Hand-over after the visit to a university chemistry department

They store flammable solvents and reagents cold, in closed bottles. An ordinary refrigerator is unsafe for this, because a leaking bottle can fill it with vapour that a lamp or thermostat then lights. They want an upright laboratory refrigerator with a spark-free interior. Other laboratories have asked for the same, so plan for 3,000 a year. It is a mid-priced product: cost counts, but not ahead of the safe interior.

**Storage**
- At least 350 L gross and 60 one-litre bottles, each 101 mm in diameter and 225 mm tall.
- Five shelves, movable without tools, each bearing 35 kg.
- Any set point from +4 to +15 °C, in rooms up to 30 °C. No water may drip on the floor.

**Safety**
- Nothing inside may spark, and vapour must have no path from the inside to electrical parts outside. The interior will be assessed for Zone 2 under the EN IEC 60079 series. The room itself is an ordinary one.
- A key lock, a temperature alarm, and a volt-free contact for the building's alarm system.
- An entry for their 8 mm reference probe.

**Door**
- Opened about 50 times a working day for ten years, with one gloved hand and no more than 40 N.
- It must close by itself when let go at 70 degrees or less, and stay open at 90 for loading.

**Place**
- A bay 700 mm wide, 850 mm deep and 2,100 mm high, with handle and cord inside the depth.
- Floors are up to 5 mm out of level.
- No more than 100 kg empty, for the goods lift and two porters.
- Earthed 230 V, 50 Hz socket; no more than 2 A when running.

Staff wipe the inside with detergent or 70% ethanol.

**Design reasoning**

**What the brief comes down to**

Sixteen litre bottles stand on a shelf in four rows of four, so 60 bottles need four full shelves or more. I size each shelf for 40 kg (392 N), above the 35 kg asked. With five loaded shelves and about 81 kg of cabinet, the feet carry 281 kg, or about 700 N each. The door must also survive 100 N on its handle at the end of its swing.

**Keeping every spark outside**

1. **Only three electrical items go into the chamber.** They are a potted 12 V brushless fan (Ex ec) and two potted thermistors. The relay and control board sit on an earthed steel roof above the chamber. Solvent vapour is heavier than air, so that is the better end for them.

2. **There is no drain.** A drain tube to a warm pan at the compressor would evaporate the meltwater, but it would also lead vapour to the starter. Water runs off the rear wall into a tray that is emptied by hand. Leads leave through sealed sleeves, and the screws on the rear wall end in blind posts.

3. **The evaporator lies behind the liner.** It is an 8 mm copper tube on a 410 x 1100 mm aluminium sheet. A finned coil inside would be smaller, but a leak from it would put flammable refrigerant straight into the chamber. Here frost melts in the compressor's pauses. A plain cold wall without a fan would remove the last motor, but leaves 1.6 m of still air in layers.

**Fitting the volume into the bay**

4. **The compressor stands in a recess at the bottom rear.** This costs about 24 L (a step of roughly 200 x 247 x 493 mm). On top, it would need 187 mm of height where the electrics need 49. The cabinet would grow to about 2,020 mm, leaving 80 mm for warm air and service.

5. **Foam carries the structure.** The visible skins are 0.6 mm steel, bonded by rigid polyurethane to a 3 mm polystyrene liner. The foam goes in through a 25 mm hole in the back skin, as 6 mm is too small for a normal mixing head, and a steel disc is then bonded over the hole. Self-supporting 1.5 mm sides would add about 17 kg (2.36 m² x 0.9 mm x 7,850 kg/m³) and use up nearly all the mass allowance. The side foam is 41 mm thick at the mouth and 50 at the rear, because the liner has 1 degree of draft. Heat leak is about 0.022 / 0.045 x 3.95 m² x 26 K = 50 W, before door openings. A 90 W isobutane compressor is chosen for it.

6. **The door frame is warmed.** Hot gas passes through a 4.76 mm tube behind the front flanges before it reaches the condenser, to keep the frame above the dew point.

**Shelves that hold solvent bottles**

7. **The shelves are 4 mm toughened glass.** Wire shelves weigh less, but let whatever misses or overfills a spill tray run on to the bottles below. With 392 N spread over a 470 mm span, stress is (392 x 470 / 8) / (456 x 4² / 6) = 19 MPa; with the load all at mid-span it is 38. That is too much for years on annealed glass, so the panes are toughened, for which 50 MPa is usually allowed.

8. **The ribs are separate formed panels.** There are 36 ribs at 32 mm pitch on each side. Formed into the liner, they would lock it on its tool unless the tool had slides. Shelves start 256 mm apart, which leaves 252 mm clear for a 225 mm bottle.

**A door that opens easily and shuts itself**

9. **A lever handle breaks the seal.** A pressure drop of only 100 Pa over the 556 x 1716 mm gasket is 95 N. With about 40 N from the magnets, a fixed grip would need 135 x 280 / 527 = 72 N. Instead the bar turns two levers with arms of 40 and 13 mm, and each drives a pusher against the cabinet. The pull drops to about 20 N, or 28 with an allowance for friction. The pushers travel 6.3 mm, of which the first 1 mm is free.

10. **A cam and spring close the door.** The spring force rises from about 158 to 212 N over 7 mm, which stores 1.3 J. Over 84 degrees that gives a mean of 0.9 N m. A rising hinge storing as much would lift the 13 kg door by 10 mm and drag its gasket up the flange. The cam's crest at 84 degrees stands about 0.2 mm above a dwell, where the door stays open.

11. **A steel plate under the door stops it at 115 degrees.** Its slot meets a pin 21 mm from the hinge axis. The load is 100 x 527 / 21 = 2,500 N, or 51 MPa of shear in the pin's 7.9 mm spigot. It acts 3 mm above the hinge plate, which adds 2,500 x 3 / 48 = 156 MPa of bending; the S355 steel yields at 355.

**Making 3,000 a year**

- **Skins, rails, brackets, hinges:** laser cut and bent, with no dedicated dies. Each piece keeps one thickness and simple bends.
- **Liners, rib panels, air guide:** thermoformed polystyrene, with draft and large radii.
- **Caps, fascia, fan housing, tray, handle parts:** injection moulded, with draft and mostly even walls. Cross holes are drilled afterwards, which saves slides.
- **Gasket, retainers, trims, handle bar:** extruded and cut.
- **Closer cam:** pressed, sintered and hardened, for the rolling contact.
- **Bought:** compressor, fan, sensors, display, lock, drier, bearing, magnets, levelling feet, alarm socket and screws.

**Order of assembly**

1. Bond the rib panels into the liner. Fit the frame loop, floor skin, screw posts, evaporator and sensor conduit.
2. Add back skin, base rails, front rails, mains conduit, roof and side panels; foam in a heated fixture and cover the filling hole.
3. Fit feet, compressor and condenser; braze, evacuate and charge.
4. Fit sensors, probe seal, air guide with fan, control board, fan housing and fascia.
5. Foam the door with its caps, liner and retainers; add gasket, closer, lock and handle.
6. Set the door on its lower hinge. Fit top cover, top hinge and display.
7. Slide in tray and shelves; test earthing, cooling and alarms.

**Check against the brief**

The spill trays called for below are not yet in the model that follows, and hold up its release.

- **350 L gross:** met, about 400 L (438 for the box, less 24 for the step and 13 for the ribs).
- **60 bottles:** met, 76. The top shelf takes only 12, because the fan housing overhangs its rear by about 112 mm.
- **Five movable shelves, 35 kg each:** five, drawn out by hand. The glass is calculated for 40 kg; the formed ribs and their bond to the liner are to be tested.
- **+4 to +15 °C, dry floor:** to be tested.
- **Spark-free, Zone 2:** no switching contact inside. Assessment is to be done, including leakage past the lead and probe seals and static charge on the plastic liner and spill trays.
- **Lock, alarm, volt-free contact:** the lock and the alarm socket are fitted; the alarm's function is to be tested.
- **8 mm probe:** met. The probe passes the 10 mm bore, which leaves a 1 mm gap round it. A silicone seal with a 7 mm lip stays in the inner end and closes on the probe. The solid plug at the rear shuts the entry when no probe is fitted.
- **40 N pull:** up to 28 N expected; to be tested.
- **Closes from 70 degrees, stays at 90:** expected to close from about 80; to be tested.
- **Ten years of openings:** to be tested.
- **Bay, 700 x 850 x 2,100 mm:** met. Width is 604 mm over the handle base, depth about 740 with handle and cord, height 1,884, or about 1,900 with the feet run out.
- **5 mm floor error:** met. Each of the four feet runs out by about 17 mm. With fixed rear feet, a sideways slope would need packing under one of them, so they are levelling feet too, set before the cabinet is pushed home.
- **100 kg:** met on estimate. The pieces as sized add up to about 81 kg, and the rating says the same. Spill trays will add about 2 kg, so the rating must be corrected after weighing with them in.
- **2 A:** met, 126 W / 230 V = 0.55 A at a power factor of 1. Only a factor of 126 / (230 x 2) = 0.27 would bring it to 2 A, far below a running compressor's; power factor to be measured.
- **Wiping with detergent or 70% ethanol:** not shown. Ethanol can crack polystyrene and ABS under load, so the loaded ribs and the screwed fan housing are to be tested with it.
- **Mid-priced:** not costed; parts, tools and labour must be priced for 3,000 a year before release.

Still open:
- Polystyrene and ABS are attacked by ketones and aromatics, so such spills must be wiped up at once. A leak behind a shut door cannot be, and so far nothing catches it: each shelf needs a polypropylene spill tray. One of 446 x 430 mm, 20 high and 2 thick, would hold (442 x 426 - 16 x 8,012) x 18 mm³ = 1.08 L between 16 bottles. Its rim would leave 7 of the 27 mm above the bottles for lifting them out. Loose, it would slide about on the glass when the shelf is drawn out, and glue doesn't hold on polypropylene. A catch that keeps it on the shelf, yet lets it off for emptying, has still to be worked out. The loaded ribs must also be tested in solvent vapour.
- Only the interior is protected; vapour spilled in the room can sink to the compressor. Its starter and overload protector are therefore non-sparking types, as isobutane calls for anyway. Their surface temperature is still to be checked against the solvents stored.
- At 90 degrees the handle stands 51 mm outside the cabinet's hinge side, so whatever stands in front of the bay on that side must leave room for it. The buyer has still to be asked whether it does.

design.py (build123d, millimetres) builds the pieces and their assembly, and ends with product, the parts list, where each made piece names the folder of its shop programs. Its other words: bodies: what moves as one, the first standing still; joins: how the copies of a body hold; joints: a tree, each at 0 in the pose drawn; after: joints that move first; holds_by: the pair that keeps a setting, or hand, or load; stops: copies that meet at the end of a range; followers: pushed along until they touch; springs: their two ends; cables: drawn only; order: each copy with the way it comes from, and how far; show: about six seconds of the product at work; comes_out: pulls right out; along: threaded on before the wire is fixed; beside: lies by the product; bends: pressed aside as the other moves; in_place: wound, tied or threaded where it sits; carries: the load of its use; yearly: how many are made in a year; spec: the ratings, loads, sizes and flows of such a product; harnesses: wires and cables with their ends, holds and runs, cut to length. Part 1 of 3:

FILE: design.py
import math
from functools import cache

from build123d import *

SIDES = (-1, 1)
DRAFT, WALL = 1, 2.5  # of the mouldings
LEAN = math.tan(math.radians(DRAFT))

# Cabinet: its front face is y = 0
WIDTH, DEPTH, BASE_Z, ROOF_Z, TOP_Z = 597, 580, 20, 1815, 1864
SKIN, SKIN_R, CORNER_R = 0.6, 1.2, 2.4  # the white steel skins: inside radii of flanges and of upright corners
HALF = WIDTH / 2
INNER, REAR = HALF - SKIN, DEPTH - SKIN
FLANGE_X, RAIL_X, REAR_FLANGE_X = 264, 277, 273
FLANGE_Z = (143, 1725)  # the wide part of the front flanges
LOW_RAIL_Z, TOP_RAIL_Z = 84, 1789
ROOF_T = 1
BACK_T = 0.4  # back and floor skins
FILL, FILL_D = (80, 340), 25  # the foam's filling hole, wide enough for a mixing head's nozzle
RECESS_Y, RECESS_Z = 380, 300  # compressor recess
PLATE, HEAVY = 4, 5  # plate for the hinges; plate that is tapped M5
BASE_X, BASE_W = 262, 66
FLOOR_Z = BASE_Z + HEAVY
FOOT_X, FOOT_Y, FOOT_H, REAR_FOOT_Y = 242, 60, 13, 545
FEET = [(s * x, y) for x, y in ((FOOT_X, FOOT_Y), (BASE_X, REAR_FOOT_Y)) for s in SIDES]  # the rear ones stand beside the compressor deck
HINGE_SCREWS = ((-22, 43), (22, 43), (0, 33))  # x from the base rail's middle, z
EDGE_X, EDGE_Z = BASE_X + HINGE_SCREWS[1][0], HINGE_SCREWS[1][1]
RAIL_SCREW_Z, BOND_Z, COVER_SCREW_Z = (35, 47), 1834, 1853  # screws in the rear flanges
ROOF_NUTS = [(s * EDGE_X, z) for z in (BOND_Z, COVER_SCREW_Z) for s in SIDES]

# Liner
LINER_T = 3  # the thinnest wall that forms at this size
LINER_R, SIDE_R, MOUTH_R = 20, 15, 11
ROOM_W, ROOM_H, ROOM_Z, BACK_Y = 508, 1666, 932, 530
LINER_X, LINER_Z = 279, (80, 1793)  # its flange, behind the steel
STEP_Y, STEP_Z = 330, 352
RIB_Z, RIB_PITCH, RIBS, RIB_H, RIB_W, RIB_T, RIB_R = 395, 32, 36, 17, 16, 1.5, 7
RIB_PANEL_Y, PAD_H, BOND = (16, 512), 200, 0.1
FLUTE_PITCH, FLUTES, FLUTE_Z = 12, 35, (130, 310)
SHELF_W, SHELF_D, SHELF_R, GLASS = 473, 456, 3, 4
SHELF = [(s * (SHELF_W / 2 + d * LEAN), -d) for s, d in ((1, 0), (-1, 0), (-1, SHELF_D), (1, SHELF_D))]  # follows the liner's draft
SHELF_Z = [RIB_Z + RIB_PITCH * (1 + 8 * k) for k in range(5)]
TRIM_T, TRIM_L = 1.5, 446
TRIM = [(-9, -TRIM_T), (TRIM_T, -TRIM_T), (TRIM_T, 20), (0, 20), (0, GLASS + TRIM_T), (-9, GLASS + TRIM_T), (-9, GLASS), (0, GLASS), (0, 0), (-9, 0)]
DRIP, DRIP_L = [(0, 0), (-1, -1), (-1.5, -9), (-14, -17), (-13.2, -18.2), (0, -10)], 430

# Air guide, fan, tray and sensors
GUIDE_W, GUIDE_Y, GUIDE_T, GUIDE_Z, GUIDE_TRIM = 412, 508, 2, (458, 1734), 6
SHELF_Y = GUIDE_Y - TRIM_T  # the glass's rear edge
FAN_Z, FAN_S, FAN_T, FAN_P, FAN_BORE, FAN_HUB, FAN_GAP = 1660, 120, 25, 105, 116, 42, 1.5
HOUSING_W, HOUSING_H, HOUSING_D, HOUSING_Z, SKIRT_Z = 448, 186, 113, 1659, 1533
SLOT_X, SLOT_PITCH, SLOTS = 47, 8, 19
HOUSING_SCREWS = [(s * 217, HOUSING_Z + k * 59) for s in SIDES for k in SIDES]
GUIDE_SCREWS = [(0, 1099), (90, 837), (-150, FAN_Z), (150, FAN_Z)]
ANCHORS = HOUSING_SCREWS + GUIDE_SCREWS
TRAY_W, TRAY_D, TRAY_Y, TRAY_RIM, RUNNER_L = 446, 232, 526, 17, 190
SPOUT_X, SPOUT_Y, SPOUT_L = 208, -217, 43
SENSOR_COVER, SENSOR_COVER_Z, PROBE_Z = (82, 120, 14), 283, 328
SLEEVE_D, SLEEVE_BORE = 12, 10  # probe port, lead sleeves and conduits
PORT, SLEEVE_Y, SLEEVE_X, SLEEVE_Z = (-217, 1245), 497, (0, 100), (1755, 1819)
CONDUIT_Y, MAINS_X, SIGNAL_X = 555, -122, 0

# Top compartment
FASCIA_D, FASCIA_H, WINDOW_W, HOLE_COVER_T = 16, TOP_Z - ROOF_Z - 0.4, 330, 1.2
BRACKET_X, BRACKET_W, BRACKET_T, LIP_X, KEEPER_Y = 264, 56, 3, 228, 2.3
TOOTHED = 0.5  # thickness of the toothed washers, which bite through the paint
TOP_SCREWS = ((-16, 34), (16, 34), (0, 52))  # x from the bracket's middle, y
LOCK_X, LOCK_Z = -209, (ROOF_Z + TOP_Z) / 2
BOARD, BOARD_AT = (160, 100, 1.6), (60, 70, ROOF_Z + 7)
BOARD_HOLES = [(x, y) for x in (-74, 0, 74) for y in (-44, 44)]
REED_X, TONGUE = 110, (16, 15)  # the door sensor points at its magnet from a tongue of the board
STUDS = ((-45, 140), (48, 150))  # earth studs
CORD_X, CORD_Z, CORD_D, GROMMET = -40, 1834, 6.8, (210, 45)
ALARM_X, VENT_X = 130, 210  # the remote alarm's socket; vents
TAPE_Y, TAPE_PITCH, CLIP_H = 430, 85, 2.6
PLUG_AT = (CORD_X + 130, DEPTH + 45, 19.75)

# Door, as it stands when shut
OPEN, WIDEST = 90, 115
DOOR_FRONT, DOOR_BACK, DOOR_R, DOOR_Z = -55, -12, CORNER_R + SKIN, (62, 1861)
DOOR_D = DOOR_BACK - DOOR_FRONT
DOOR_LINER_T = 1.2
DOOR_FACE = DOOR_BACK + DOOR_LINER_T
HINGE_X, HINGE_Y, HINGE_Z = 280, (DOOR_FRONT + DOOR_BACK) / 2, 56
CAP_H, CAP_D, CAP_RIM = 55, DOOR_D - 2 * SKIN, 9
CAP_Z = DOOR_Z[1] - CAP_H / 2
CAP_WALL = DOOR_BACK - SKIN - WALL
COVER_CLIP, CAP_CLIP = (GROMMET[0], 20, TOP_Z + CLIP_H), (235, CAP_WALL - CLIP_H, CAP_Z - 12)
GASKET_X, GASKET_Z, GASKET_H, MAGNET = 278, (79, 1795), 11, (9, 3)
GASKET_LIP = 12.3  # the shut door presses the sealing lips down by 1.5
RETAINER_X, RETAINER_H = 5.4, 6.6  # the gasket's channel
GASKET_MID, GASKET_L = sum(GASKET_Z) / 2, GASKET_Z[1] - GASKET_Z[0]
BAND_Z, BAND_PITCH, BANDS = 157, 69, 23
DISPLAY_Z, DISPLAY_S, SCREEN_S, PANE_T = 1802, 100, 30, 1.5
HINGE_COVER, HINGE_COVER_AT, HINGE_COVER_SCREW = (108, 120, 20), (243, 10), (246, -6)

# Hinge pins, and the closer along the door's bottom; x from the hinge pin
PIN_D, PIN_AF, BUSH_D, PIN_SEAT = 9.9, 11, 12, 3.95
CAM_LOW, CAM_HIGH, CAM_Z, CAM_HUB, CAM_AF = 9, 17, (66, 75.5), 16, PIN_AF + 0.16
CAM_CREST, DETENT = 84, 0.25  # the crest stands so far over the dwell, and keeps the door open
PIN_HEX, PIN_TOP = CAM_Z[1] - HINGE_Z - 0.5, 30
PIN_ENDS = [(PIN_D / 2 - 1, PIN_TOP), (PIN_D / 2, PIN_TOP - 1), (PIN_D / 2, PIN_HEX)], [(3.45, -PLATE), (3.95, 0.5 - PLATE), (3.95, 0)]  # r, z from each tip
TOP_PIN, TOP_PIN_BORE = [(4.45, -14), (PIN_D / 2, -13.5), (PIN_D / 2, PLATE), (7, PLATE), (7, PLATE + 1.5)], 6.5  # r, z from its tip
PIN_SLEEVE = (6.4, 5.2, 21.5)
ROLLER_D, PLUNGER_S, CHANNEL_H = 13, 14, 14.5
ROLLER_X, PLUNGER_END, CHANNEL_END = -CAM_HIGH - ROLLER_D / 2, -55, -125
CLOSER_Z = DOOR_Z[0] + 0.1 + PLUNGER_S / 2
CLOSER_SCREWS = [(x, s * 11.8) for x in (-60, -250) for s in SIDES]
STOP_R, STOP_ANGLE, STOP_D = 21, 85, 12
STOP_PIN = [*PIN_ENDS[1], (STOP_D / 2, 0), (STOP_D / 2, HEAVY)]
CLOSER_SPRING = dict(wire=2.2, outer=13.6, active_coils=20, free_length=97, fitted_length=PLUNGER_END - CHANNEL_END - 0.1)

# Handle; plan sizes from the door's free front corner, the lever's from its pivot
HANDLE_Z, HANDLE_PITCH, HANDLE_H, PULL = 1214, 246, 40, 28
HANDLES = [HANDLE_Z + s * HANDLE_PITCH / 2 for s in SIDES]
BAR, BAR_R, BAR_AT = (28, 13, 344), 2, (40, -27.5)
BAR_SCREWS, BAR_TAPPED, BAR_DRILLED = (-8, 8), 7.5, 9.5
BAR_HOLES = [z - HANDLE_Z + dz for z in HANDLES for dz in BAR_SCREWS]
PIVOT, TOE, TOE_R, LEVER_H = (11.5, -14), 13, 2, 33.8
BACKING, BACKING_HOLE = (20, 43), 12.5  # tapped plates in the foam
BASE_SCREWS = [(14, s * BACKING_HOLE) for s in SIDES]
PUSHER_X, SPRING_Y = -2.3, (2, 28)
PUSHER_SPRING = dict(wire=0.5, outer=4, active_coils=20, free_length=33, fitted_length=SPRING_Y[1] - SPRING_Y[0])
LOCK_L, BOLT_Y, POCKET_D = 60, KEEPER_Y + BRACKET_T + 0.8, 13.7  # the barrel's length; the bolt's face; its pocket in the fascia

# Refrigerant circuit for about 60 g of R600a
PIPE, LOOP, COIL, CAPILLARY = (6.35, 0.7, 15), (4.76, 0.7, 15), (8, 0.75, 25), (2, 0.65, 25)  # diameter, wall, bend radius
SOCKET = 10  # lap of the brazed joints
REDUCER, REDUCER_BORE = [(2.9, SOCKET), (3.2, SOCKET - 0.5), (3.2, 0), (4, 0), (4, -3)], 2.1  # r, z from its tip
PUMP_AT, PUMP_FEET = (-20, 480, FLOOR_Z + 22), [(x * 82.5, y * 51) for x in SIDES for y in SIDES]
DECK_BOLTS, BUFFER_H = (430, 510), 26
STUB_X, SUCTION_YZ, DISCHARGE_YZ = 100, (465, 170), (495, 130)
LOOP_X, LOOP_Z, TAIL_X, TAIL_Y = 287, (72, 1801), (160, 245), 450
EVAP_W, EVAP_Z, EVAP_T = 410, (480, 1580), 0.5
EVAP_Y = BACK_Y + LINER_T + EVAP_T + COIL[0] / 2
EVAP_X, EVAP_END = 195, 235
COND_Y, COND_X, COND_TOP, COND_PITCH, COND_RUNS = 593, 200, 1380, 90, 11
COND_LOW, RISER_TOP = COND_TOP - COND_PITCH * (COND_RUNS - 1), COND_TOP - 50
WIRES, WIRE_PITCH, WIRE_D, WIRE_L = 44, 8, 1.5, COND_TOP - COND_LOW + 20
STRAP_Z = (COND_LOW + COND_PITCH, COND_TOP - COND_PITCH)
STRAP_SCREWS = [(s * EDGE_X, z) for s in SIDES for z in STRAP_Z]
COIL_TURNS, COIL_PITCH, COIL_Y = 14.5, 2.2, 430
DRIER_AT, DRIER_L = (COIL_TURNS * COIL_PITCH - EVAP_X, 470, 140), 80


def serpentine(start, x, top, pitch, runs):
    """Corners (x, z) of level runs from the top down; the first begins at start and ends at x."""
    corners = [(s * x * (-1) ** k, top - k * pitch) for k in range(runs) for s in SIDES]
    return [(start, top), *corners[1:-1]]


LOOP_Y = SKIN + LOOP[0] / 2
LOOP_PATH = [(TAIL_X[0], TAIL_Y, LOOP_Z[0]), (TAIL_X[0], LOOP_Y, LOOP_Z[0]), (-LOOP_X, LOOP_Y, LOOP_Z[0]), (-LOOP_X, LOOP_Y, LOOP_Z[1]),
             (LOOP_X, LOOP_Y, LOOP_Z[1]), (LOOP_X, LOOP_Y, LOOP_Z[0]), (TAIL_X[1], LOOP_Y, LOOP_Z[0]), (TAIL_X[1], TAIL_Y, LOOP_Z[0])]
DISCHARGE_PATH = [(STUB_X - SOCKET, *DISCHARGE_YZ), (TAIL_X[0], *DISCHARGE_YZ), (TAIL_X[0], DISCHARGE_YZ[0], LOOP_Z[0]), (TAIL_X[0], TAIL_Y - SOCKET, LOOP_Z[0])]
RISER_PATH = [(TAIL_X[1], TAIL_Y - SOCKET, LOOP_Z[0]), (TAIL_X[1], COND_Y, LOOP_Z[0]), (TAIL_X[1], COND_Y, RISER_TOP)]
COND_PATH = [(TAIL_X[1], COND_Y, RISER_TOP - SOCKET), *[(x, COND_Y, z) for x, z in serpentine(TAIL_X[1], -COND_X, COND_TOP, COND_PITCH, COND_RUNS)],
             (DRIER_AT[0], COND_Y, COND_LOW), (DRIER_AT[0], COND_Y, DRIER_AT[2]), (DRIER_AT[0], DRIER_AT[1] + DRIER_L - SOCKET, DRIER_AT[2])]
EVAP_RUNS = serpentine(-EVAP_X, 145, 1560, 100, 11)
EVAP_PATH = [(x, EVAP_Y, z) for x, z in ((-EVAP_X, EVAP_END), *EVAP_RUNS, (EVAP_X, EVAP_RUNS[-1][1]), (EVAP_X, EVAP_END))]
SUCTION_PATH = [(EVAP_X, EVAP_Y, EVAP_END + SOCKET), (EVAP_X, EVAP_Y, SUCTION_YZ[1]), (EVAP_X, *SUCTION_YZ), (STUB_X - SOCKET, *SUCTION_YZ)]
COIL_Z = DRIER_AT[2] + 2 * CAPILLARY[2]
CAPILLARY_PATH = [(-EVAP_X, EVAP_Y, EVAP_END + 2 * SOCKET), (-EVAP_X, EVAP_Y, COIL_Z), (-EVAP_X, COIL_Y, COIL_Z)]  # as far as its coil
CONDUIT = (SLEEVE_D, 1, 40)
CONDUIT_PATH = [(SIGNAL_X, CONDUIT_Y, SLEEVE_Z[1]), (SIGNAL_X, CONDUIT_Y, PROBE_Z), (SIGNAL_X, STEP_Y - 1, PROBE_Z)]


# ---- Places and plain shapes

def front(x, y, z):
    """A place whose z axis points to the front and whose y axis points up."""
    return Location((x, y, z), (90, 0, 0))


def rear(x, y, z):
    return Location((x, y, z), (-90, 0, 0))


def under(x, y, z):
    return Location((x, y, z), (180, 0, 0))


def polar(r, angle):
    return r * math.cos(math.radians(angle)), r * math.sin(math.radians(angle))


def span(xs, ys, zs):
    """The box between two x, two y and two z."""
    return Solid.make_box(*(abs(b - a) for a, b in (xs, ys, zs)), Plane((min(xs), min(ys), min(zs))))


def rod(d, length, at=(0, 0, 0), way=(0, 0, 1)):
    return Solid.make_cylinder(d / 2, length, Plane(at, z_dir=way))


def bores(d, places, y=0, length=DEPTH):
    """Holes from front to rear at places (x, z)."""
    return [rod(d, length, (x, y, z), (0, 1, 0)) for x, z in places]


def block(w, d, h, at=(0, 0, 0), r=0, draft=DRAFT):
    """A drafted block that stands on at and narrows away from it; a negative h hangs down."""
    with BuildPart() as part:
        with BuildSketch():
            RectangleRounded(w, d, r) if r else Rectangle(w, d)
        extrude(amount=abs(h), taper=draft)
    return (Pos if h > 0 else under)(*at) * part.part


def peg(d, h, at=(0, 0, 0), draft=DRAFT):
    """The same, round."""
    return Solid.make_cone(d / 2, d / 2 - abs(h) * math.tan(math.radians(draft)), abs(h), Plane(at, (1, 0, 0), (0, 0, h)))


def prism(corners, plane, length):
    with BuildPart() as part:
        with BuildSketch(plane):
            Polygon(*corners, align=None)
        extrude(amount=length, dir=plane.z_dir)
    return part.part


def turned(*corners):
    """The outline (r, z), turned about z."""
    with BuildPart() as part:
        with BuildSketch(Plane.XZ):
            Polygon(*corners, align=None)
        revolve(axis=Axis.Z)
    return part.part


def elbows(corners, r):
    """A line through square corners, rounded to r."""
    points = [Vector(p) for p in corners]
    with BuildLine() as line:
        start = points[0]
        for before, corner, after in zip(points, points[1:], points[2:]):
            a, b = ((p - corner).normalized() * r for p in (before, after))
            Line(start, corner + a)
            start = TangentArc(corner + a, corner + b, tangent=-a) @ 1
        Line(start, points[-1])
    return line.wire()


def folded(corners, t, r, plane, length):
    """Bent sheet: its middle line runs through the corners; r is the inside radius."""
    with BuildPart() as part:
        with BuildSketch(plane):
            trace(elbows(corners, r + t / 2), line_width=t)
        extrude(amount=length, dir=plane.z_dir)
    return part.part


def tube(corners, d, wall, r):
    """Tube bent through the corners; solid if it has no wall."""
    with BuildPart() as part:
        with BuildSketch(Plane(corners[0], z_dir=Vector(corners[1]) - Vector(corners[0]))):
            Circle(d / 2)
            if wall:
                Circle(d / 2 - wall, mode=Mode.SUBTRACT)
        sweep(path=elbows(corners, r))
    return part.part


def ring(d, bore, length):
    with BuildPart() as part:
        with BuildSketch():
            Circle(d / 2)
            Circle(bore / 2, mode=Mode.SUBTRACT)
        extrude(amount=length)
    return part.part


CUT = Mode.SUBTRACT
ALARM_AT, ALARM_PINS = rear(ALARM_X, REAR - ROOF_T, CORD_Z), [polar(2.7, angle) for angle in (150, 270, 30)]
REAR_BACKINGS = [front(x, REAR - BACK_T, z + BACKING_HOLE) for x, z in STRAP_SCREWS]


# ---- Cabinet

def make_side_panel(side):
    x, y = side * (HALF - SKIN / 2), SKIN / 2
    with BuildPart() as panel:
        add(folded([(side * FLANGE_X, y), (x, y), (x, DEPTH - y), (side * REAR_FLANGE_X, DEPTH - y)], SKIN, CORNER_R, Plane.XY.offset(BASE_Z), TOP_Z - BASE_Z))
        add([span((0, side * RAIL_X), (0, SKIN), zs) for zs in ((0, FLANGE_Z[0]), (FLANGE_Z[1], TOP_Z))], mode=CUT)  # the rails butt here
        add(span((-HALF, HALF), (0, 4), (ROOF_Z, TOP_Z)), mode=CUT)  # room for the fascia
        add(span((-HALF, HALF), (DEPTH - 4, DEPTH), (TOP_Z - 2, TOP_Z)), mode=CUT)  # and for the top cover's bend
        add(bores(5.5, [(side * EDGE_X, EDGE_Z)], length=SKIN), mode=CUT)
        add(bores(5.5, [(side * EDGE_X, z) for z in RAIL_SCREW_Z], REAR), mode=CUT)
        add(bores(4.5, [(side * EDGE_X, z) for z in (*STRAP_Z, BOND_Z, COVER_SCREW_Z)], REAR), mode=CUT)
    return panel.part


def make_left_panel():
    return make_side_panel(-1)


def make_right_panel():
    return make_side_panel(1)


def make_lower_rail():
    y, z, leg = SKIN / 2, BASE_Z + SKIN / 2, BASE_X - BASE_W / 2 - 1
    with BuildPart() as rail:
        add(folded([(y, LOW_RAIL_Z), (y, z), (20, z)], SKIN, SKIN_R, Plane.YZ.offset(-RAIL_X), 2 * RAIL_X))
        for s in SIDES:
            add(span((s * leg, s * HALF), (0, 20), (BASE_Z, BASE_Z + 2.5)), mode=CUT)  # clears the base rail
            add(bores(5.5, [(s * (BASE_X + x), z) for x, z in HINGE_SCREWS]), mode=CUT)
    return rail.part


def make_upper_rail():
    y, z = SKIN / 2, ROOF_Z - ROOF_T - SKIN / 2
    return folded([(y, TOP_RAIL_Z), (y, z), (20, z)], SKIN, SKIN_R, Plane.YZ.offset(-RAIL_X), 2 * RAIL_X)


def make_base_rail():
    """Carries a front foot, a rear foot and the compressor deck; its front end backs the hinge."""
    t, top = HEAVY / 2, HINGE_Z - 2
    with BuildPart() as rail:
        add(folded([(SKIN + t, top), (SKIN + t, BASE_Z + t), (REAR - t, BASE_Z + t), (REAR - t, top)], HEAVY, HEAVY, Plane.YZ.offset(-BASE_W / 2), BASE_W))
        add([*bores(5, HINGE_SCREWS, length=10), rod(11, HEAVY, (0, REAR_FOOT_Y, BASE_Z))], mode=CUT)
        for s in SIDES:  # the same rail serves left and right
            add(bores(5, [(s * (EDGE_X - BASE_X), z) for z in RAIL_SCREW_Z], DEPTH - 10), mode=CUT)
            add(rod(11, HEAVY, (s * (BASE_X - FOOT_X), FOOT_Y, BASE_Z)), mode=CUT)  # M8 rivet nut
            add([rod(5, HEAVY, (s * (BASE_X - FOOT_X), y, BASE_Z)) for y in DECK_BOLTS], mode=CUT)
    return rail.part


def make_roof():
    """Closes the foam and is the earthed floor of the electrics."""
    y, z = REAR - ROOF_T / 2, ROOF_Z - ROOF_T / 2
    with BuildPart() as roof:
        add(folded([(2, z), (y, z), (y, TOP_Z - 2)], ROOF_T, SKIN_R, Plane.YZ.offset(CORNER_R - INNER), 2 * (INNER - CORNER_R)))
        with Locations(*[(BOARD_AT[0] + x, BOARD_AT[1] + y, ROOF_Z) for x, y in BOARD_HOLES]):
            Hole(2.1)
        with Locations(*[(x, y, ROOF_Z) for x, y in STUDS]):
            Hole(2)
        with Locations(*[(x, SLEEVE_Y, ROOF_Z) for x in SLEEVE_X], *[(x, CONDUIT_Y, ROOF_Z) for x in (MAINS_X, SIGNAL_X)]):
            Hole(SLEEVE_D / 2 + 0.15)
        add(bores(5.4, ROOF_NUTS), mode=CUT)  # M4 clinch nuts
        with BuildSketch(Plane(front(0, DEPTH, CORD_Z))):
            with Locations((CORD_X, 0)):  # strain relief bushing, 12 x 10.8
                Circle(6)
                Rectangle(12, 10.8, mode=Mode.INTERSECT)
            with Locations((ALARM_X, 0)):  # GX12 socket
                Circle(6.1)
            with Locations(*[(s * VENT_X, 5) for s in SIDES]), GridLocations(0, 7, 1, 3):
                SlotOverall(60, 2.5)
        extrude(amount=3, mode=CUT)
    return roof.part


def make_top_bracket():
    """Backs the top hinge on either side, and holds the fascia."""
    t, top = BRACKET_T / 2, TOP_Z - SKIN - ROOF_Z
    with BuildPart() as bracket:
        add(folded([(45, t), (FASCIA_D + t, t), (FASCIA_D + t, top - t), (61, top - t)], BRACKET_T, BRACKET_T, Plane.YZ.offset(-BRACKET_W / 2), BRACKET_W))
        with Locations(*[(x, y, top) for x, y in TOP_SCREWS]):
            Hole(2.75, BRACKET_T)
        add(bores(4.5, [(0, LOCK_Z - ROOF_Z)]), mode=CUT)
    return bracket.part


def make_nut_plate():
    """Under each top bracket; takes the hinge's screws."""
    with BuildPart() as plate:
        add(span((-24, 24), (26, 60), (-HEAVY, 0)))
        with Locations(*TOP_SCREWS):
            Hole(2.5)
    return plate.part


def make_keeper():
    """Reaches from the roof into the fascia; the lock's bolt swings behind its lip."""
    x, y, z = LOCK_X - 25, KEEPER_Y + BRACKET_T / 2, ROOF_Z + BRACKET_T / 2
    with BuildPart() as keeper:
        add(folded([(LOCK_X - 12.6, y), (x, y), (x, 20)], BRACKET_T, BRACKET_T, Plane.XY.offset(LOCK_Z - 15), 30))
        add(folded([(LOCK_X, z), (x, z), (x, LOCK_Z + 15)], BRACKET_T, BRACKET_T, Plane.XZ.offset(-120), 100))
    return keeper.part


def make_top_cover():
    """Its slots let it slide out from under the slackened top hinge, so that the door stays hung."""
    x, y, z, lip = INNER - 0.3 - SKIN / 2, DEPTH + SKIN / 2, TOP_Z - SKIN / 2, FASCIA_D + SKIN
    with BuildPart() as cover:
        add(folded([(-x, z - 12), (-x, z), (x, z), (x, z - 12)], SKIN, SKIN_R, Plane.XZ.offset(4 - DEPTH), DEPTH - 4.3 - FASCIA_D))
        add(folded([(DEPTH - 10, z), (y, z), (y, z - 19)], SKIN, SKIN_R, Plane.YZ.offset(-EDGE_X - 9), 2 * EDGE_X + 18))
        add(span((-LIP_X - 2, LIP_X + 2), (0, lip + 3), (ROOF_Z, TOP_Z)), mode=CUT)
        add(folded([(lip + 10, z), (lip, z), (lip, z - 17)], SKIN, SKIN_R, Plane.YZ.offset(-LIP_X), 2 * LIP_X))  # stiffens the front edge
        add(bores(4.5, ROOF_NUTS[2:], REAR), mode=CUT)
        with BuildSketch(Plane.XY.offset(TOP_Z)):
            with Locations(*[(s * BRACKET_X + x, y - 30) for s in SIDES for x, y in TOP_SCREWS]):
                SlotCenterToCenter(60, 5.5, rotation=90)
            with Locations(GROMMET):
                Circle(5)
        extrude(amount=-SKIN, mode=CUT)
    return cover.part


def make_floor_skin():
    y, z = RECESS_Y - BACK_T / 2, FLOOR_Z + BACK_T / 2
    with BuildPart() as skin:
        add(folded([(SKIN, z), (y, z), (y, RECESS_Z + BACK_T)], BACK_T, SKIN_R, Plane.YZ.offset(-INNER), 2 * INNER))
        add([span((s * (BASE_X - BASE_W / 2 - 0.5), s * HALF), (0, 2 * HEAVY + 1), (0, 50)) for s in SIDES], mode=CUT)
        add(bores(6, [(x, LOOP_Z[0]) for x in TAIL_X]) + [rod(16, BACK_T, (s * FOOT_X, FOOT_Y, FLOOR_Z)) for s in SIDES], mode=CUT)
    return skin.part


def make_back_skin():
    y, z = REAR - BACK_T / 2, RECESS_Z + BACK_T / 2
    with BuildPart() as skin:
        add(folded([(RECESS_Y, z), (y, z), (y, ROOF_Z - ROOF_T)], BACK_T, SKIN_R, Plane.YZ.offset(CORNER_R - INNER), 2 * (INNER - CORNER_R)))
        add([rod(COIL[0] + 1, BACK_T, (s * EVAP_X, EVAP_Y, RECESS_Z)) for s in SIDES], mode=CUT)
        add(rod(SLEEVE_D + 0.5, BACK_T, (MAINS_X, CONDUIT_Y, RECESS_Z)), mode=CUT)
        add(bores(SLEEVE_D + 0.5, [PORT]) + bores(6, STRAP_SCREWS) + bores(FILL_D, [FILL]), mode=CUT)
    return skin.part


@cache
def chamber(t):
    """The cold room and the liner's front face, grown by t: 0 is the liner's inside, LINER_T its outside."""
    flutes = [(x, FLUTE_Z[1] if abs(x) > SENSOR_COVER[0] / 2 else 215) for x in range(-(FLUTES // 2) * FLUTE_PITCH, FLUTES * FLUTE_PITCH // 2, FLUTE_PITCH)]
    with BuildPart() as room:
        add(front(0, 0, ROOM_Z) * block(ROOM_W + 2 * t, ROOM_H + 2 * t, -BACK_Y - t))
        add(prism([(STEP_Y + t, 0), (DEPTH, 0), (DEPTH, STEP_Z - t + (DEPTH - STEP_Y) * LEAN), (STEP_Y + t, STEP_Z - t)], Plane.YZ.offset(-HALF), WIDTH), mode=CUT)
        nose, *corners = room.edges().filter_by(Axis.X).filter_by_position(Axis.Y, 1, DEPTH).sort_by_distance((0, STEP_Y, STEP_Z))
        fillet(nose, 12 - t)
        fillet(corners, LINER_R + t)
        fillet([e for e in room.edges() if e.center().Y > 1 and abs(e.center().X) > 1], SIDE_R + t)
        add(span((-LINER_X, LINER_X), (-1, SKIN + t), LINER_Z))
        fillet(room.faces().filter_by(Plane.XZ).sort_by(Axis.Y)[1].inner_wires()[0].edges(), MOUTH_R - t)
        add([front(x, STEP_Y + t, (FLUTE_Z[0] + top) / 2) * block(8, top - FLUTE_Z[0], 0.5, draft=80) for x, top in flutes], mode=CUT)
    return room.part


LINER_HOLES = [*[(9.5, (x, BACK_Y - 1, z), (0, 1, 0)) for x, z in ANCHORS], (12.2, (PORT[0], BACK_Y - 1, PORT[1]), (0, 1, 0)),
               (12.2, CONDUIT_PATH[-1], (0, 1, 0)), *[(12.2, (x, SLEEVE_Y, SLEEVE_Z[0]), (0, 0, 1)) for x in SLEEVE_X]]


def make_liner():
    with BuildPart() as liner:
        add(chamber(LINER_T))
        add([chamber(0), *[rod(d, 6, at, way) for d, at, way in LINER_HOLES]], mode=CUT)
    return liner.part


def rib_form(t, width):
    """A strip of the side wall with one rib, sunk by t."""
    x, y, high = (RIB_PANEL_Y[1] - RIB_PANEL_Y[0]) / 2, (width + RIB_PITCH - RIB_W) / 2, RIB_H - t
    end = x - 8 - t / 3
    with BuildPart() as form:
        with BuildSketch(Plane.XZ) as side:
            Polygon((-end, -t), (end, -t), (end - 22, high), (22 - end, high), align=None)
            fillet(side.vertices().group_by(Axis.Y)[-1], 20 - t)
        extrude(amount=width, both=True)
        add(block(2 * x, width + 0.35 - 2 * t, RIB_H + 1, (0, 0, -t), draft=1.5), mode=Mode.INTERSECT)
        fillet([e for e in form.edges() if e.center().Z > 1 and abs(e.center().Y) > 1], RIB_R - t)
        add(span((-x, x), (-y, y), (-5, -t)))
        fillet(form.faces().filter_by(Plane.XY).sort_by(Axis.Z)[1].inner_wires()[0].edges(), RIB_R + t)
    return form.part


def ribbed(strip):
    """The shelf ribs, and the plain pad above them; y = 0 is the lowest ledge."""
    rib, pad = strip(RIB_W), strip(PAD_H)
    with BuildPart() as wall:
        add([*[Pos(0, k * RIB_PITCH - RIB_W / 2) * rib for k in range(RIBS)], Pos(0, RIBS * RIB_PITCH - RIB_W + PAD_H / 2) * pad])
    return wall.part


def make_rib_panel():
    # Formed flat and bonded in, as a liner tool without slides could not leave the ribs
    return ribbed(lambda width: rib_form(0, width) - rib_form(RIB_T, width))


def make_cabinet_foam():
    """Rigid polyurethane: all the room between liner and skins."""
    skin_y, top = BACK_Y + LINER_T, ROOF_Z - ROOF_T
    upstand = [(0, FLOOR_Z), (SKIN + 2 * HEAVY, FLOOR_Z), (SKIN + HEAVY, FLOOR_Z + HEAVY), (SKIN + HEAVY, HINGE_Z - 2), (0, HINGE_Z - 2)]
    with BuildPart() as foam:
        with BuildSketch(Plane.YZ) as outline:
            Polygon((SKIN, FLOOR_Z + BACK_T), (RECESS_Y - BACK_T, FLOOR_Z + BACK_T), (RECESS_Y - BACK_T, RECESS_Z + BACK_T),
                    (REAR - BACK_T, RECESS_Z + BACK_T), (REAR - BACK_T, top), (SKIN, top), align=None)
            fillet([outline.vertices().sort_by_distance(p)[0] for p in ((RECESS_Y, FLOOR_Z), (REAR, RECESS_Z))], SKIN_R)
        extrude(amount=INNER, both=True)
        fillet(foam.edges().filter_by(Axis.Z).group_by(Axis.Y)[0], CORNER_R)
        add([span((s * (INNER - CORNER_R), s * HALF), (REAR - CORNER_R, DEPTH), (0, top)) for s in SIDES], mode=CUT)  # rear corners
        for x in (-BASE_X, BASE_X):  # the base rails' front ends, and their screws
            add(prism(upstand, Plane.YZ.offset(x - BASE_W / 2), BASE_W), mode=CUT)
            add(bores(5.5, [(x + dx, z) for dx, z in HINGE_SCREWS], length=9), mode=CUT)
        add([rod(16, 40, (s * FOOT_X, FOOT_Y, BASE_Z)) for s in SIDES], mode=CUT)  # the feet's studs
        add(prism([(0, top - 3), (3, top - SKIN), (20, top - SKIN), (20, top), (0, top)], Plane.YZ.offset(-RAIL_X), 2 * RAIL_X), mode=CUT)  # upper rail
        add(span((-EVAP_W / 2, EVAP_W / 2), (BACK_Y, skin_y + EVAP_T), EVAP_Z), mode=CUT)
        add(bores(20.2, ANCHORS, BACK_Y, LINER_T + 2) + bores(SLEEVE_D + 0.2, [PORT], BACK_Y), mode=CUT)
        add([place * block(*BACKING, PLATE, draft=0) for place in REAR_BACKINGS], mode=CUT)
        add([rod(SLEEVE_D + 0.2, 70, (x, SLEEVE_Y, SLEEVE_Z[0])) for x in SLEEVE_X], mode=CUT)
        add(rod(SLEEVE_D + 0.2, ROOF_Z, (MAINS_X, CONDUIT_Y, 0)), mode=CUT)
        add([tube(path, d + 0.2, 0, r) for path, (d, _, r) in ((EVAP_PATH, COIL), (LOOP_PATH, LOOP), (CONDUIT_PATH, CONDUIT))], mode=CUT)
        add(chamber(LINER_T), mode=CUT)
    return foam.part


def make_anchor():
    """Foamed-in post for a screw inside the chamber; blind, so that no vapour passes."""
    high = BACK_Y + LINER_T - GUIDE_Y - GUIDE_T
    with BuildPart() as anchor:
        add([peg(20, -2), peg(9, high)])
        add([peg(3.4, -12.5, (0, 0, high), 0.5), peg(4.6, high - 12.5, (0, 0, -2))], mode=CUT)
    return anchor.part


def make_port_sleeve():
    return ring(SLEEVE_D, SLEEVE_BORE, REAR - BACK_Y + 1)  # 10 mm probe port


def make_lead_sleeve():
    return ring(SLEEVE_D, SLEEVE_BORE, SLEEVE_Z[1] - SLEEVE_Z[0])


def make_mains_conduit():
    return ring(SLEEVE_D, SLEEVE_BORE, SLEEVE_Z[1] - RECESS_Z + 4)


def make_sensor_conduit():
    return tube(CONDUIT_PATH, *CONDUIT)


def make_bung():
    """Shuts the probe port and the tray's spouts."""
    return turned((0, 2), (7, 2), (7, 0), (5.4, 0), (5.3, -7), (4.5, -8), (3, -8), (2.8, -0.5), (0, -0.5))


def make_lead_seal():
    """Seals a sleeve round the fan's leads or a sensor."""
    return turned((1.3, 2), (7, 2), (7, 0), (5.6, 0), (5.5, -7), (4.5, -8), (1.35, -8))


def make_probe_seal():
    """Stays in the probe port's inner end; its lip closes on the 8 mm probe."""
    return turned((3.5, 2), (7, 2), (7, 0), (5.2, 0), (5.1, -7), (4.6, -8), (4.2, -8), (4.2, 1), (3.5, 1))


def bolt_pocket():
    return block(24.6, 36, -POCKET_D, (LOCK_X, 0, FASCIA_D))


def make_fascia():
    high, t = FASCIA_H, 2
    with BuildPart() as fascia:
        add(block(2 * INNER, high, FASCIA_D))
        add(block(2 * (INNER - t), high - 2 * t, FASCIA_D - t, r=1), mode=CUT)
        add(block(WINDOW_W - 30, high - 20, FASCIA_D, r=4), mode=CUT)
        add(block(24, 40, -POCKET_D, (LOCK_X, 0, FASCIA_D - t)))  # a bridge, out of whose sides the bolt swings
        add(bolt_pocket(), mode=CUT)
        for s in SIDES:
            add(peg(8.6, t - FASCIA_D, (s * BRACKET_X, 0, FASCIA_D - t), 0.5))
            add(peg(3.4, FASCIA_D - t, (s * BRACKET_X, 0, 0), 0.5), mode=CUT)
    return fascia.part


def make_fascia_window():
    with BuildPart() as window:
        with BuildSketch():
            RectangleRounded(WINDOW_W, TOP_Z - ROOF_Z + 2, 1.5)
        extrude(amount=PANE_T)
    return window.part


def make_spare_cover():
    """Covers the lower hinge's place on the other side."""
    with BuildPart() as cover:
        add(block(66, 38, 6, r=3))
        add(block(62, 34, 4, r=1), mode=CUT)
        for x, z in HINGE_SCREWS[:2]:
            add(peg(14, -4, (x, 3, 4)))
            add([peg(10.4, -3.5, (x, 3, 6)), rod(5.5, 6, (x, 3, 0))], mode=CUT)
    return cover.part


def make_hole_cover():
    """Hides the top hinge's place on the other side, and holds the top cover down there."""
    *pegs, screw = TOP_SCREWS
    with BuildPart() as cover:
        add(block(46, 44, HOLE_COVER_T, (0, 38, 0), 3))
        add([peg(5, -3, (x, y, 0), 0.5) for x, y in pegs])
        add([*[peg(2.8, 3, (x, y, -3)) for x, y in pegs], peg(5.5, HOLE_COVER_T, (*screw, 0))], mode=CUT)
    return cover.part


def make_fill_cover():
    """Bonded over the filling hole after foaming."""
    return rod(FILL_D + 15, BACK_T)


# ---- Inside the chamber

def make_shelf():
    with BuildPart() as shelf:
        with BuildSketch() as plan:
            Polygon(*SHELF, align=None)
            fillet(plan.vertices(), SHELF_R)
        extrude(amount=GLASS)
    return shelf.part


def make_shelf_trim():
    """Grips the glass's rear edge; its upstand keeps bottles off the air guide."""
    return prism(TRIM, Plane.YZ.offset(-TRIM_L / 2), TRIM_L)


def make_drip_strip():
    """Leads thaw water off the rear wall into the tray."""
    return prism(DRIP, Plane.YZ.offset(-DRIP_L / 2), DRIP_L)


def guide_form(t):
    """The air guide's outside, less t; it runs on past the trimmed edges."""
    deep, low = BACK_Y - GUIDE_Y - t, GUIDE_Z[0] - 30
    with BuildPart() as form:
        add(block(GUIDE_W - 2 * t, GUIDE_Z[1] - low - 2 * t, deep + GUIDE_TRIM, (0, (GUIDE_Z[1] + low) / 2, -GUIDE_TRIM), 12 - t, 5))
        fillet(form.edges().group_by(Axis.Z)[-1], 5 - t)
        add([block(w, 285, -1.5, (x, 610, deep), 10, 78) for x, w in ((-162, 68), (0, 104), (162, 68))], mode=CUT)
    return form.part


def make_air_guide():
    with BuildPart() as guide:
        add(guide_form(0))
        add([guide_form(GUIDE_T), span((-HALF, HALF), (0, GUIDE_Z[0]), (0, 30))], mode=CUT)
        split(bisect_by=Plane.XY.offset(0.2))
        with Locations(*GUIDE_SCREWS):
            Hole(2.5)
        with Locations((0, FAN_Z)):
            Hole(FAN_BORE / 2)
            with GridLocations(FAN_P, FAN_P, 2, 2):
                Hole(2.25)
    return guide.part


def housing_form(t):
    """The fan housing's outside, less t: a bowed box over a shallower skirt, with a tunnel at each screw."""
    x, high, low = HOUSING_W / 2, HOUSING_D - t, SKIRT_Z - HOUSING_Z
    with BuildPart() as form:
        add(block(HOUSING_W - 2 * t, HOUSING_H - 2 * t, high, r=12 - t))
        add([prism([(s * 42, high), (s * x, high), (s * x, high - 25)], Plane.XZ.offset(-HOUSING_H), 2 * HOUSING_H) for s in SIDES], mode=CUT)
        add(block(420 - 2 * t, 50 - 2 * t, 68 - t, (0, low + 25, 0), 6 - t))
        add([block(30 + 2 * t, 14 + 2 * t, -92, (math.copysign(x, sx), sz - HOUSING_Z, 92), 6 + t) for sx, sz in HOUSING_SCREWS], mode=CUT)
    return form.part


def sleeve_notches():
    return [block(16, 12, GUIDE_Y - SLEEVE_Y + 8, (x, HOUSING_H / 2, 0)) for x in SLEEVE_X]


def make_fan_housing():
    with BuildPart() as housing:
        add(housing_form(0))
        add([housing_form(WALL), *sleeve_notches()], mode=CUT)
        with BuildSketch(Plane.XY.offset(80)):
            with Locations(*[(s * (SLOT_X + k * SLOT_PITCH), 0) for s in SIDES for k in range(SLOTS)]):
                Rectangle(3.5, HOUSING_H - 12)
        extrude(amount=40, mode=CUT)
        for x, z in HOUSING_SCREWS:
            add([block(14, 13, WALL, (x, z - HOUSING_Z, 0)), peg(10, -GUIDE_T, (x, z - HOUSING_Z, 0))])
            add(peg(4.7, 5, (x, z - HOUSING_Z, -GUIDE_T)), mode=CUT)
    return housing.part


def tray_form(t):
    """The tray's outside, less t: its floor falls to both sides, and a notch in front takes the hand."""
    x = TRAY_W / 2
    with BuildPart() as form:
        add(block(TRAY_W - 2 * t, TRAY_D - 2 * t, -50, (0, -TRAY_D / 2, TRAY_RIM), 6 - t))
        add(prism([(-x, t - 29), (0, t - 4), (x, t - 29), (x, -50), (-x, -50)], Plane.XZ, TRAY_D), mode=CUT)
        add(block(114 + 2 * t, 160 + 2 * t, 50, (0, -TRAY_D, TRAY_RIM - 50), 6 + t), mode=CUT)
    return form.part


def runners(height):
    """The tray lies on the lowest ribs with them."""
    x, wider, y = SHELF_W / 2, RUNNER_L * LEAN, (RUNNER_L - TRAY_D) / 2
    return prism([(x, y), (-x, y), (-x - wider, y - RUNNER_L), (x + wider, y - RUNNER_L)], Plane.XY, height) - span((-SPOUT_X, SPOUT_X), (-TRAY_D, 0), (0, height))


def make_tray():
    with BuildPart() as tray:
        add(tray_form(0))
        add([runners(2), *[block(2.7, RUNNER_L, TRAY_RIM - 2, (s * (TRAY_W / 2 - 1), -TRAY_D / 2, 2)) for s in SIDES]])
        add([peg(14.4, 20 - SPOUT_L, (s * SPOUT_X, SPOUT_Y, -20)) for s in SIDES])
        add(tray_form(2), mode=CUT)
        add([peg(SLEEVE_BORE + 0.3, 20 - SPOUT_L, (s * SPOUT_X, SPOUT_Y, -20), 0.5) for s in SIDES], mode=CUT)
    return tray.part


def make_sensor_cover():
    w, h, d = SENSOR_COVER
    with BuildPart() as cover:
        add(block(w, h, d, r=4))
        add(block(w - 4, h - 4, d - 2, r=2), mode=CUT)
        add(block(36, 76, -2, (0, -9, d - 2), 6))
        add(block(32, 72, -2, (0, -9, d), 4), mode=CUT)  # sunk panel
        with BuildSketch():
            with Locations(*[(0, y) for y in (-52, 38, 44, 50)]):
                SlotOverall(50, 2)
            with Locations((0, -40)):
                SlotOverall(27, 5)
        extrude(amount=d, mode=CUT)
    return cover.part


# ---- Refrigerant circuit

def make_evaporator_sheet():
    with BuildPart() as sheet:
        add(span((-EVAP_W / 2, EVAP_W / 2), EVAP_Z, (0, EVAP_T)))
        with Locations(*GUIDE_SCREWS[:2]):
            Hole(11)
    return sheet.part


def make_evaporator_tube():
    return tube(EVAP_PATH, *COIL)


def make_suction_line():
    return tube(SUCTION_PATH, *PIPE)


def make_discharge_line():
    return tube(DISCHARGE_PATH, *PIPE)


def make_frame_loop():
    """Warm gas runs behind the front flanges and keeps them dry."""
    return tube(LOOP_PATH, *LOOP)


def make_condenser_tube():
    return tube(COND_PATH, *LOOP)


def make_condenser_riser():
    return tube(RISER_PATH, *PIPE)


def make_condenser_wire():
    return rod(WIRE_D, WIRE_L)


def make_condenser_strap():
    high = COND_Y - LOOP[0] / 2 - DEPTH - 0.5
    with BuildPart() as strap:
        add(folded([(-294, 0.5), (-235, 0.5), (-235, high), (235, high), (235, 0.5), (294, 0.5)], 1, SKIN_R, Plane.XY.offset(-10), 20))
        add(bores(4.8, [(s * EDGE_X, 0) for s in SIDES]), mode=CUT)
    return strap.part


def make_capillary():
    d, wall, r = CAPILLARY
    x, y, z = DRIER_AT
    with BuildPart() as capillary:
        add(Location((-EVAP_X - d / 2 - 0.1, COIL_Y, z + r), (0, 90, 0)) * ring(2 * r + d + 0.2, 2 * r - d - 0.2, COIL_TURNS * COIL_PITCH + d + 0.2))
        add(tube(CAPILLARY_PATH, *CAPILLARY))
        add(rear(x, COIL_Y, z) * ring(d, d - 2 * wall, y + SOCKET - COIL_Y))
    return capillary.part


def make_reducer():
    """Joins the capillary to the evaporator."""
    return turned((REDUCER_BORE / 2, SOCKET), *REDUCER, (REDUCER_BORE / 2, REDUCER[-1][1]))


def make_compressor_deck():
    x, y, _ = PUMP_AT
    with BuildPart() as deck:
        add(folded([(y - 85, 12), (y - 85, 1), (y + 85, 1), (y + 85, 12)], 2, 2, Plane.YZ.offset(-254), 508))
        add([span((s * 238, s * 260), (REAR_FOOT_Y - 15, DEPTH), (0, 20)) for s in SIDES], mode=CUT)  # passes the rear feet's nuts
        with Locations(*[(x + dx, y + dy) for dx, dy in PUMP_FEET], *[(s * FOOT_X, by) for s in SIDES for by in DECK_BOLTS]):
            Hole(3.3)
    return deck.part


# ---- Door

def lock_hole(play):
    """19 mm cam lock: round, with two flats 16 apart."""
    with BuildSketch() as hole:
        Circle(9.5 + play)
        Rectangle(16 + 2 * play, 20, mode=Mode.INTERSECT)
    return hole.sketch


def make_door_skin():
    x, y0, y1, low = HALF - SKIN / 2, DOOR_FRONT + SKIN / 2, DOOR_BACK - SKIN / 2, DOOR_Z[0] + WALL
    with BuildPart() as skin:
        add(folded([(12 - x, y1), (-x, y1), (-x, y0), (x, y0), (x, y1), (x - 12, y1)], SKIN, CORNER_R, Plane.XY.offset(low), DOOR_Z[1] - low))
        with BuildSketch(Plane(front(0, DOOR_FRONT + SKIN, 0))):
            with Locations((LOCK_X, LOCK_Z), (-LOCK_X, LOCK_Z)):
                add(lock_hole(0.1))
            with Locations((0, DISPLAY_Z)):
                RectangleRounded(80, 52, 3)
            with Locations(*[(u - HALF, z + dz) for z in HANDLES for u, dz in BASE_SCREWS]):
                Circle(2.25)
        extrude(amount=SKIN, mode=CUT)
    return skin.part


def door_room():
    """The room inside the door's skin, in plan about its middle."""
    with BuildSketch() as plan:
        RectangleRounded(2 * INNER, CAP_D, CORNER_R)
    return plan.sketch


def cap_form(t):
    """The top cap's outside, less t: a box open toward the skin, with a pocket for the display."""
    with BuildPart() as form:
        add(block(2 * (INNER - t), CAP_H - 2 * t, t - CAP_D, draft=0.6))
        add(block(90 - 2 * t, 60 - 2 * t, t - 20, (0, DISPLAY_Z - CAP_Z, 0), 6 - t))
        add(block(156 + 2 * t, 32 + 2 * t, 5 + t, (0, 0, -CAP_D), 3 + t), mode=CUT)  # recess in the inner face
    return form.part


def make_top_cap():
    lock = (LOCK_X, LOCK_Z - CAP_Z)
    with BuildPart() as cap:
        add(cap_form(0))
        add(cap_form(WALL), mode=CUT)
        add(peg(25, CAP_D - WALL, (*lock, WALL - CAP_D), 0.5))  # bears the lock's nut
        add(peg(20.2, -CAP_D, (*lock, 0), 0.5), mode=CUT)
        add(block(32, 2.4, 31, (HINGE_X, CAP_H / 2 - 8, WALL - CAP_D), draft=0.5))  # second seat of the hinge bush
        add(rod(BUSH_D, 12, (HINGE_X, CAP_H / 2, -CAP_D / 2), (0, -1, 0)), mode=CUT)
        with BuildSketch(Plane((0, 0, -CAP_D / 2), (1, 0, 0), (0, 1, 0))):
            add(door_room())
        extrude(amount=100, both=True, mode=Mode.INTERSECT)
    return cap.part


def closer_room(t):
    """The cam's chamber and the plunger's channel, grown by t."""
    return [block(34 + 2 * t, 31.5 + 2 * t, CHANNEL_H + t, (HINGE_X - 2, -2.25, 0), 1 + t),
            block(-CHANNEL_END + 2 * t, PLUNGER_S + 0.6 + 2 * t, CHANNEL_H + t, (HINGE_X + CHANNEL_END / 2, 0, 0), draft=0.5)]


def bottom_cap_form():
    with BuildPart() as form:
        with BuildSketch():
            RectangleRounded(WIDTH, DOOR_D, DOOR_R)
        extrude(amount=WALL)
        add(block(2 * INNER, CAP_D, CAP_RIM, (0, 0, WALL), CORNER_R, 0.5))  # rim, inside the skin
        add(block(2 * INNER - 4, CAP_D - 4, -CAP_RIM, (0, 0, WALL + CAP_RIM), 1), mode=CUT)
        add([block(1.5, CAP_D - 2, 6, (x, 0, WALL), draft=0.5) for x in (-220, -145, -70, 90)])  # cross ribs
        add([*closer_room(WALL), peg(17, 14, (HINGE_X, 0, CHANNEL_H))])
        add([peg(8.4, 15, (HINGE_X + x, y, 0)) for x, y in CLOSER_SCREWS])
    return form.part


def make_bottom_cap():
    with BuildPart() as cap:
        add([bottom_cap_form(), peg(24, -3)])  # with a boss under its middle
        add([*closer_room(0), peg(19, -3, (0, 0, WALL)), rod(BUSH_D, 11.5, (HINGE_X, 0, CHANNEL_H))], mode=CUT)
        add([peg(3.4, 12.5, (HINGE_X + x, y, 0), 0.5) for x, y in CLOSER_SCREWS], mode=CUT)
    return cap.part


@cache
def door_form(t):
    """All that lies behind the door liner's face, sunk by t: rim, raised field and its bands."""
    x, y = (half - RETAINER_X - 0.2 for half in (GASKET_X, GASKET_L / 2))
    with BuildPart() as form:
        add([span((-x, x), (-y, y), (-10, -t)), block(2 * x - 21 - t, 2 * y - 21 - t, 11, (0, 0, -t), 20 - t / 2, 45)])
        fillet(form.edges().group_by(Axis.Z)[-1], 9 - t)
        fillet(form.faces().filter_by(Plane.XY).sort_by(Axis.Z)[1].inner_wires()[0].edges(), 9 + t)
        add([block(380, 42, -1.5, (0, GASKET_MID - BAND_Z - k * BAND_PITCH, 11 - t), draft=79) for k in range(BANDS)], mode=CUT)
    return form.part


def make_door_liner():
    with BuildPart() as liner:
        add(door_form(0))
        add(door_form(DOOR_LINER_T), mode=CUT)
    return liner.part

def make_door_foam():
    low, high = DOOR_Z[0] + WALL, DOOR_Z[1] - CAP_H
    field = span((-GASKET_X - RETAINER_X, GASKET_X + RETAINER_X), (DOOR_FACE - RETAINER_H, 0), (GASKET_Z[0] - RETAINER_X, GASKET_Z[1] + RETAINER_X))
    with BuildPart() as foam:
        with BuildSketch(Plane((0, HINGE_Y, low + CAP_RIM))):
            add(door_room())
        extrude(amount=high - low - CAP_RIM)
        add(block(2 * INNER - 4, CAP_D - 4, -CAP_RIM, (0, HINGE_Y, low + CAP_RIM), 1))  # inside the bottom cap's rim
        add(field, mode=CUT)
        add(rear(0, DOOR_BACK, GASKET_MID) * door_form(DOOR_LINER_T))
        add([front(0, DOOR_FRONT + SKIN, CAP_Z) * cap_form(0), Pos(0, HINGE_Y, DOOR_Z[0]) * bottom_cap_form()], mode=CUT)
        add(span((HINGE_X - 21.5, HALF), (DOOR_FRONT, 0), (0, low + CHANNEL_H)), mode=CUT)  # the cam's chamber
        add([span((-HALF, BACKING[0] + 4 - HALF), (DOOR_FRONT, DOOR_FRONT + SKIN + PLATE), (z - BACKING[1] / 2, z + BACKING[1] / 2)) for z in HANDLES], mode=CUT)
        add(bores(4.5, [(u - HALF, z + dz) for z in HANDLES for u, dz in BASE_SCREWS], DOOR_FRONT, 8), mode=CUT)
    return foam.part


def mirrored(half):
    return half + [(-x, y) for x, y in reversed(half)]


def gasket_section():
    """Hollow dart, sole, bellows, sealing lips and magnet pocket; y rises from the retainer, which squeezes the dart's neck."""
    half = [(0.8, -5.3), (4, -2.4), (4, -1.2), (2.5, -1.2), (2.5, 0), (10, 0), (10, 1), (7.8, 1.4), (10, 4.6), (5.6, 7.2),
            (5.6, 9.3), (10, GASKET_LIP - 0.6), (10, GASKET_LIP), (5.6, 9.9), (5.6, GASKET_H)]
    dart, bellows = [(0.4, -4), (1.8, -2.6), (1.2, -0.1)], [(6.4, 1.2), (8.6, 4.3), (5.3, 6.2)]
    pocket = [(MAGNET[0] / 2 - 0.05, GASKET_H - 0.8 - MAGNET[1]), (MAGNET[0] / 2 - 0.05, GASKET_H - 0.8)]
    return [mirrored(side) for side in (half, dart, bellows, pocket)]


def retainer_section():
    """The channel for the dart; its wings lap the liner and the skin."""
    x, y, t = RETAINER_X, -RETAINER_H, -DOOR_LINER_T
    return [mirrored([(x, y), (x, t), (11, t), (11, 0), (2.2, 0), (2.2, t), (x - 1, t), (x - 1, y + 1)])]


def mitred(section, length):
    """A profile, mitred at both ends; length is taken along its middle."""
    with BuildPart() as profile:
        with BuildSketch():
            Polygon(*section[0], align=None)
            for hole in section[1:]:
                Polygon(*hole, align=None, mode=CUT)
        extrude(amount=length / 2 + 20, both=True)
        for s in SIDES:
            split(bisect_by=Plane((0, 0, s * length / 2), z_dir=(1, 0, -s)))
    return profile.part


def make_side_gasket():
    return mitred(gasket_section(), GASKET_L)


def make_end_gasket():
    return mitred(gasket_section(), 2 * GASKET_X)


def make_side_retainer():
    return mitred(retainer_section(), GASKET_L)


def make_end_retainer():
    return mitred(retainer_section(), 2 * GASKET_X)


def make_display_pane():
    with BuildPart() as pane:
        with BuildSketch():
            RectangleRounded(DISPLAY_S, DISPLAY_S, 2)
            RectangleRounded(SCREEN_S + 0.6, SCREEN_S + 0.6, 0.6, mode=CUT)
        extrude(amount=PANE_T)
    return pane.part
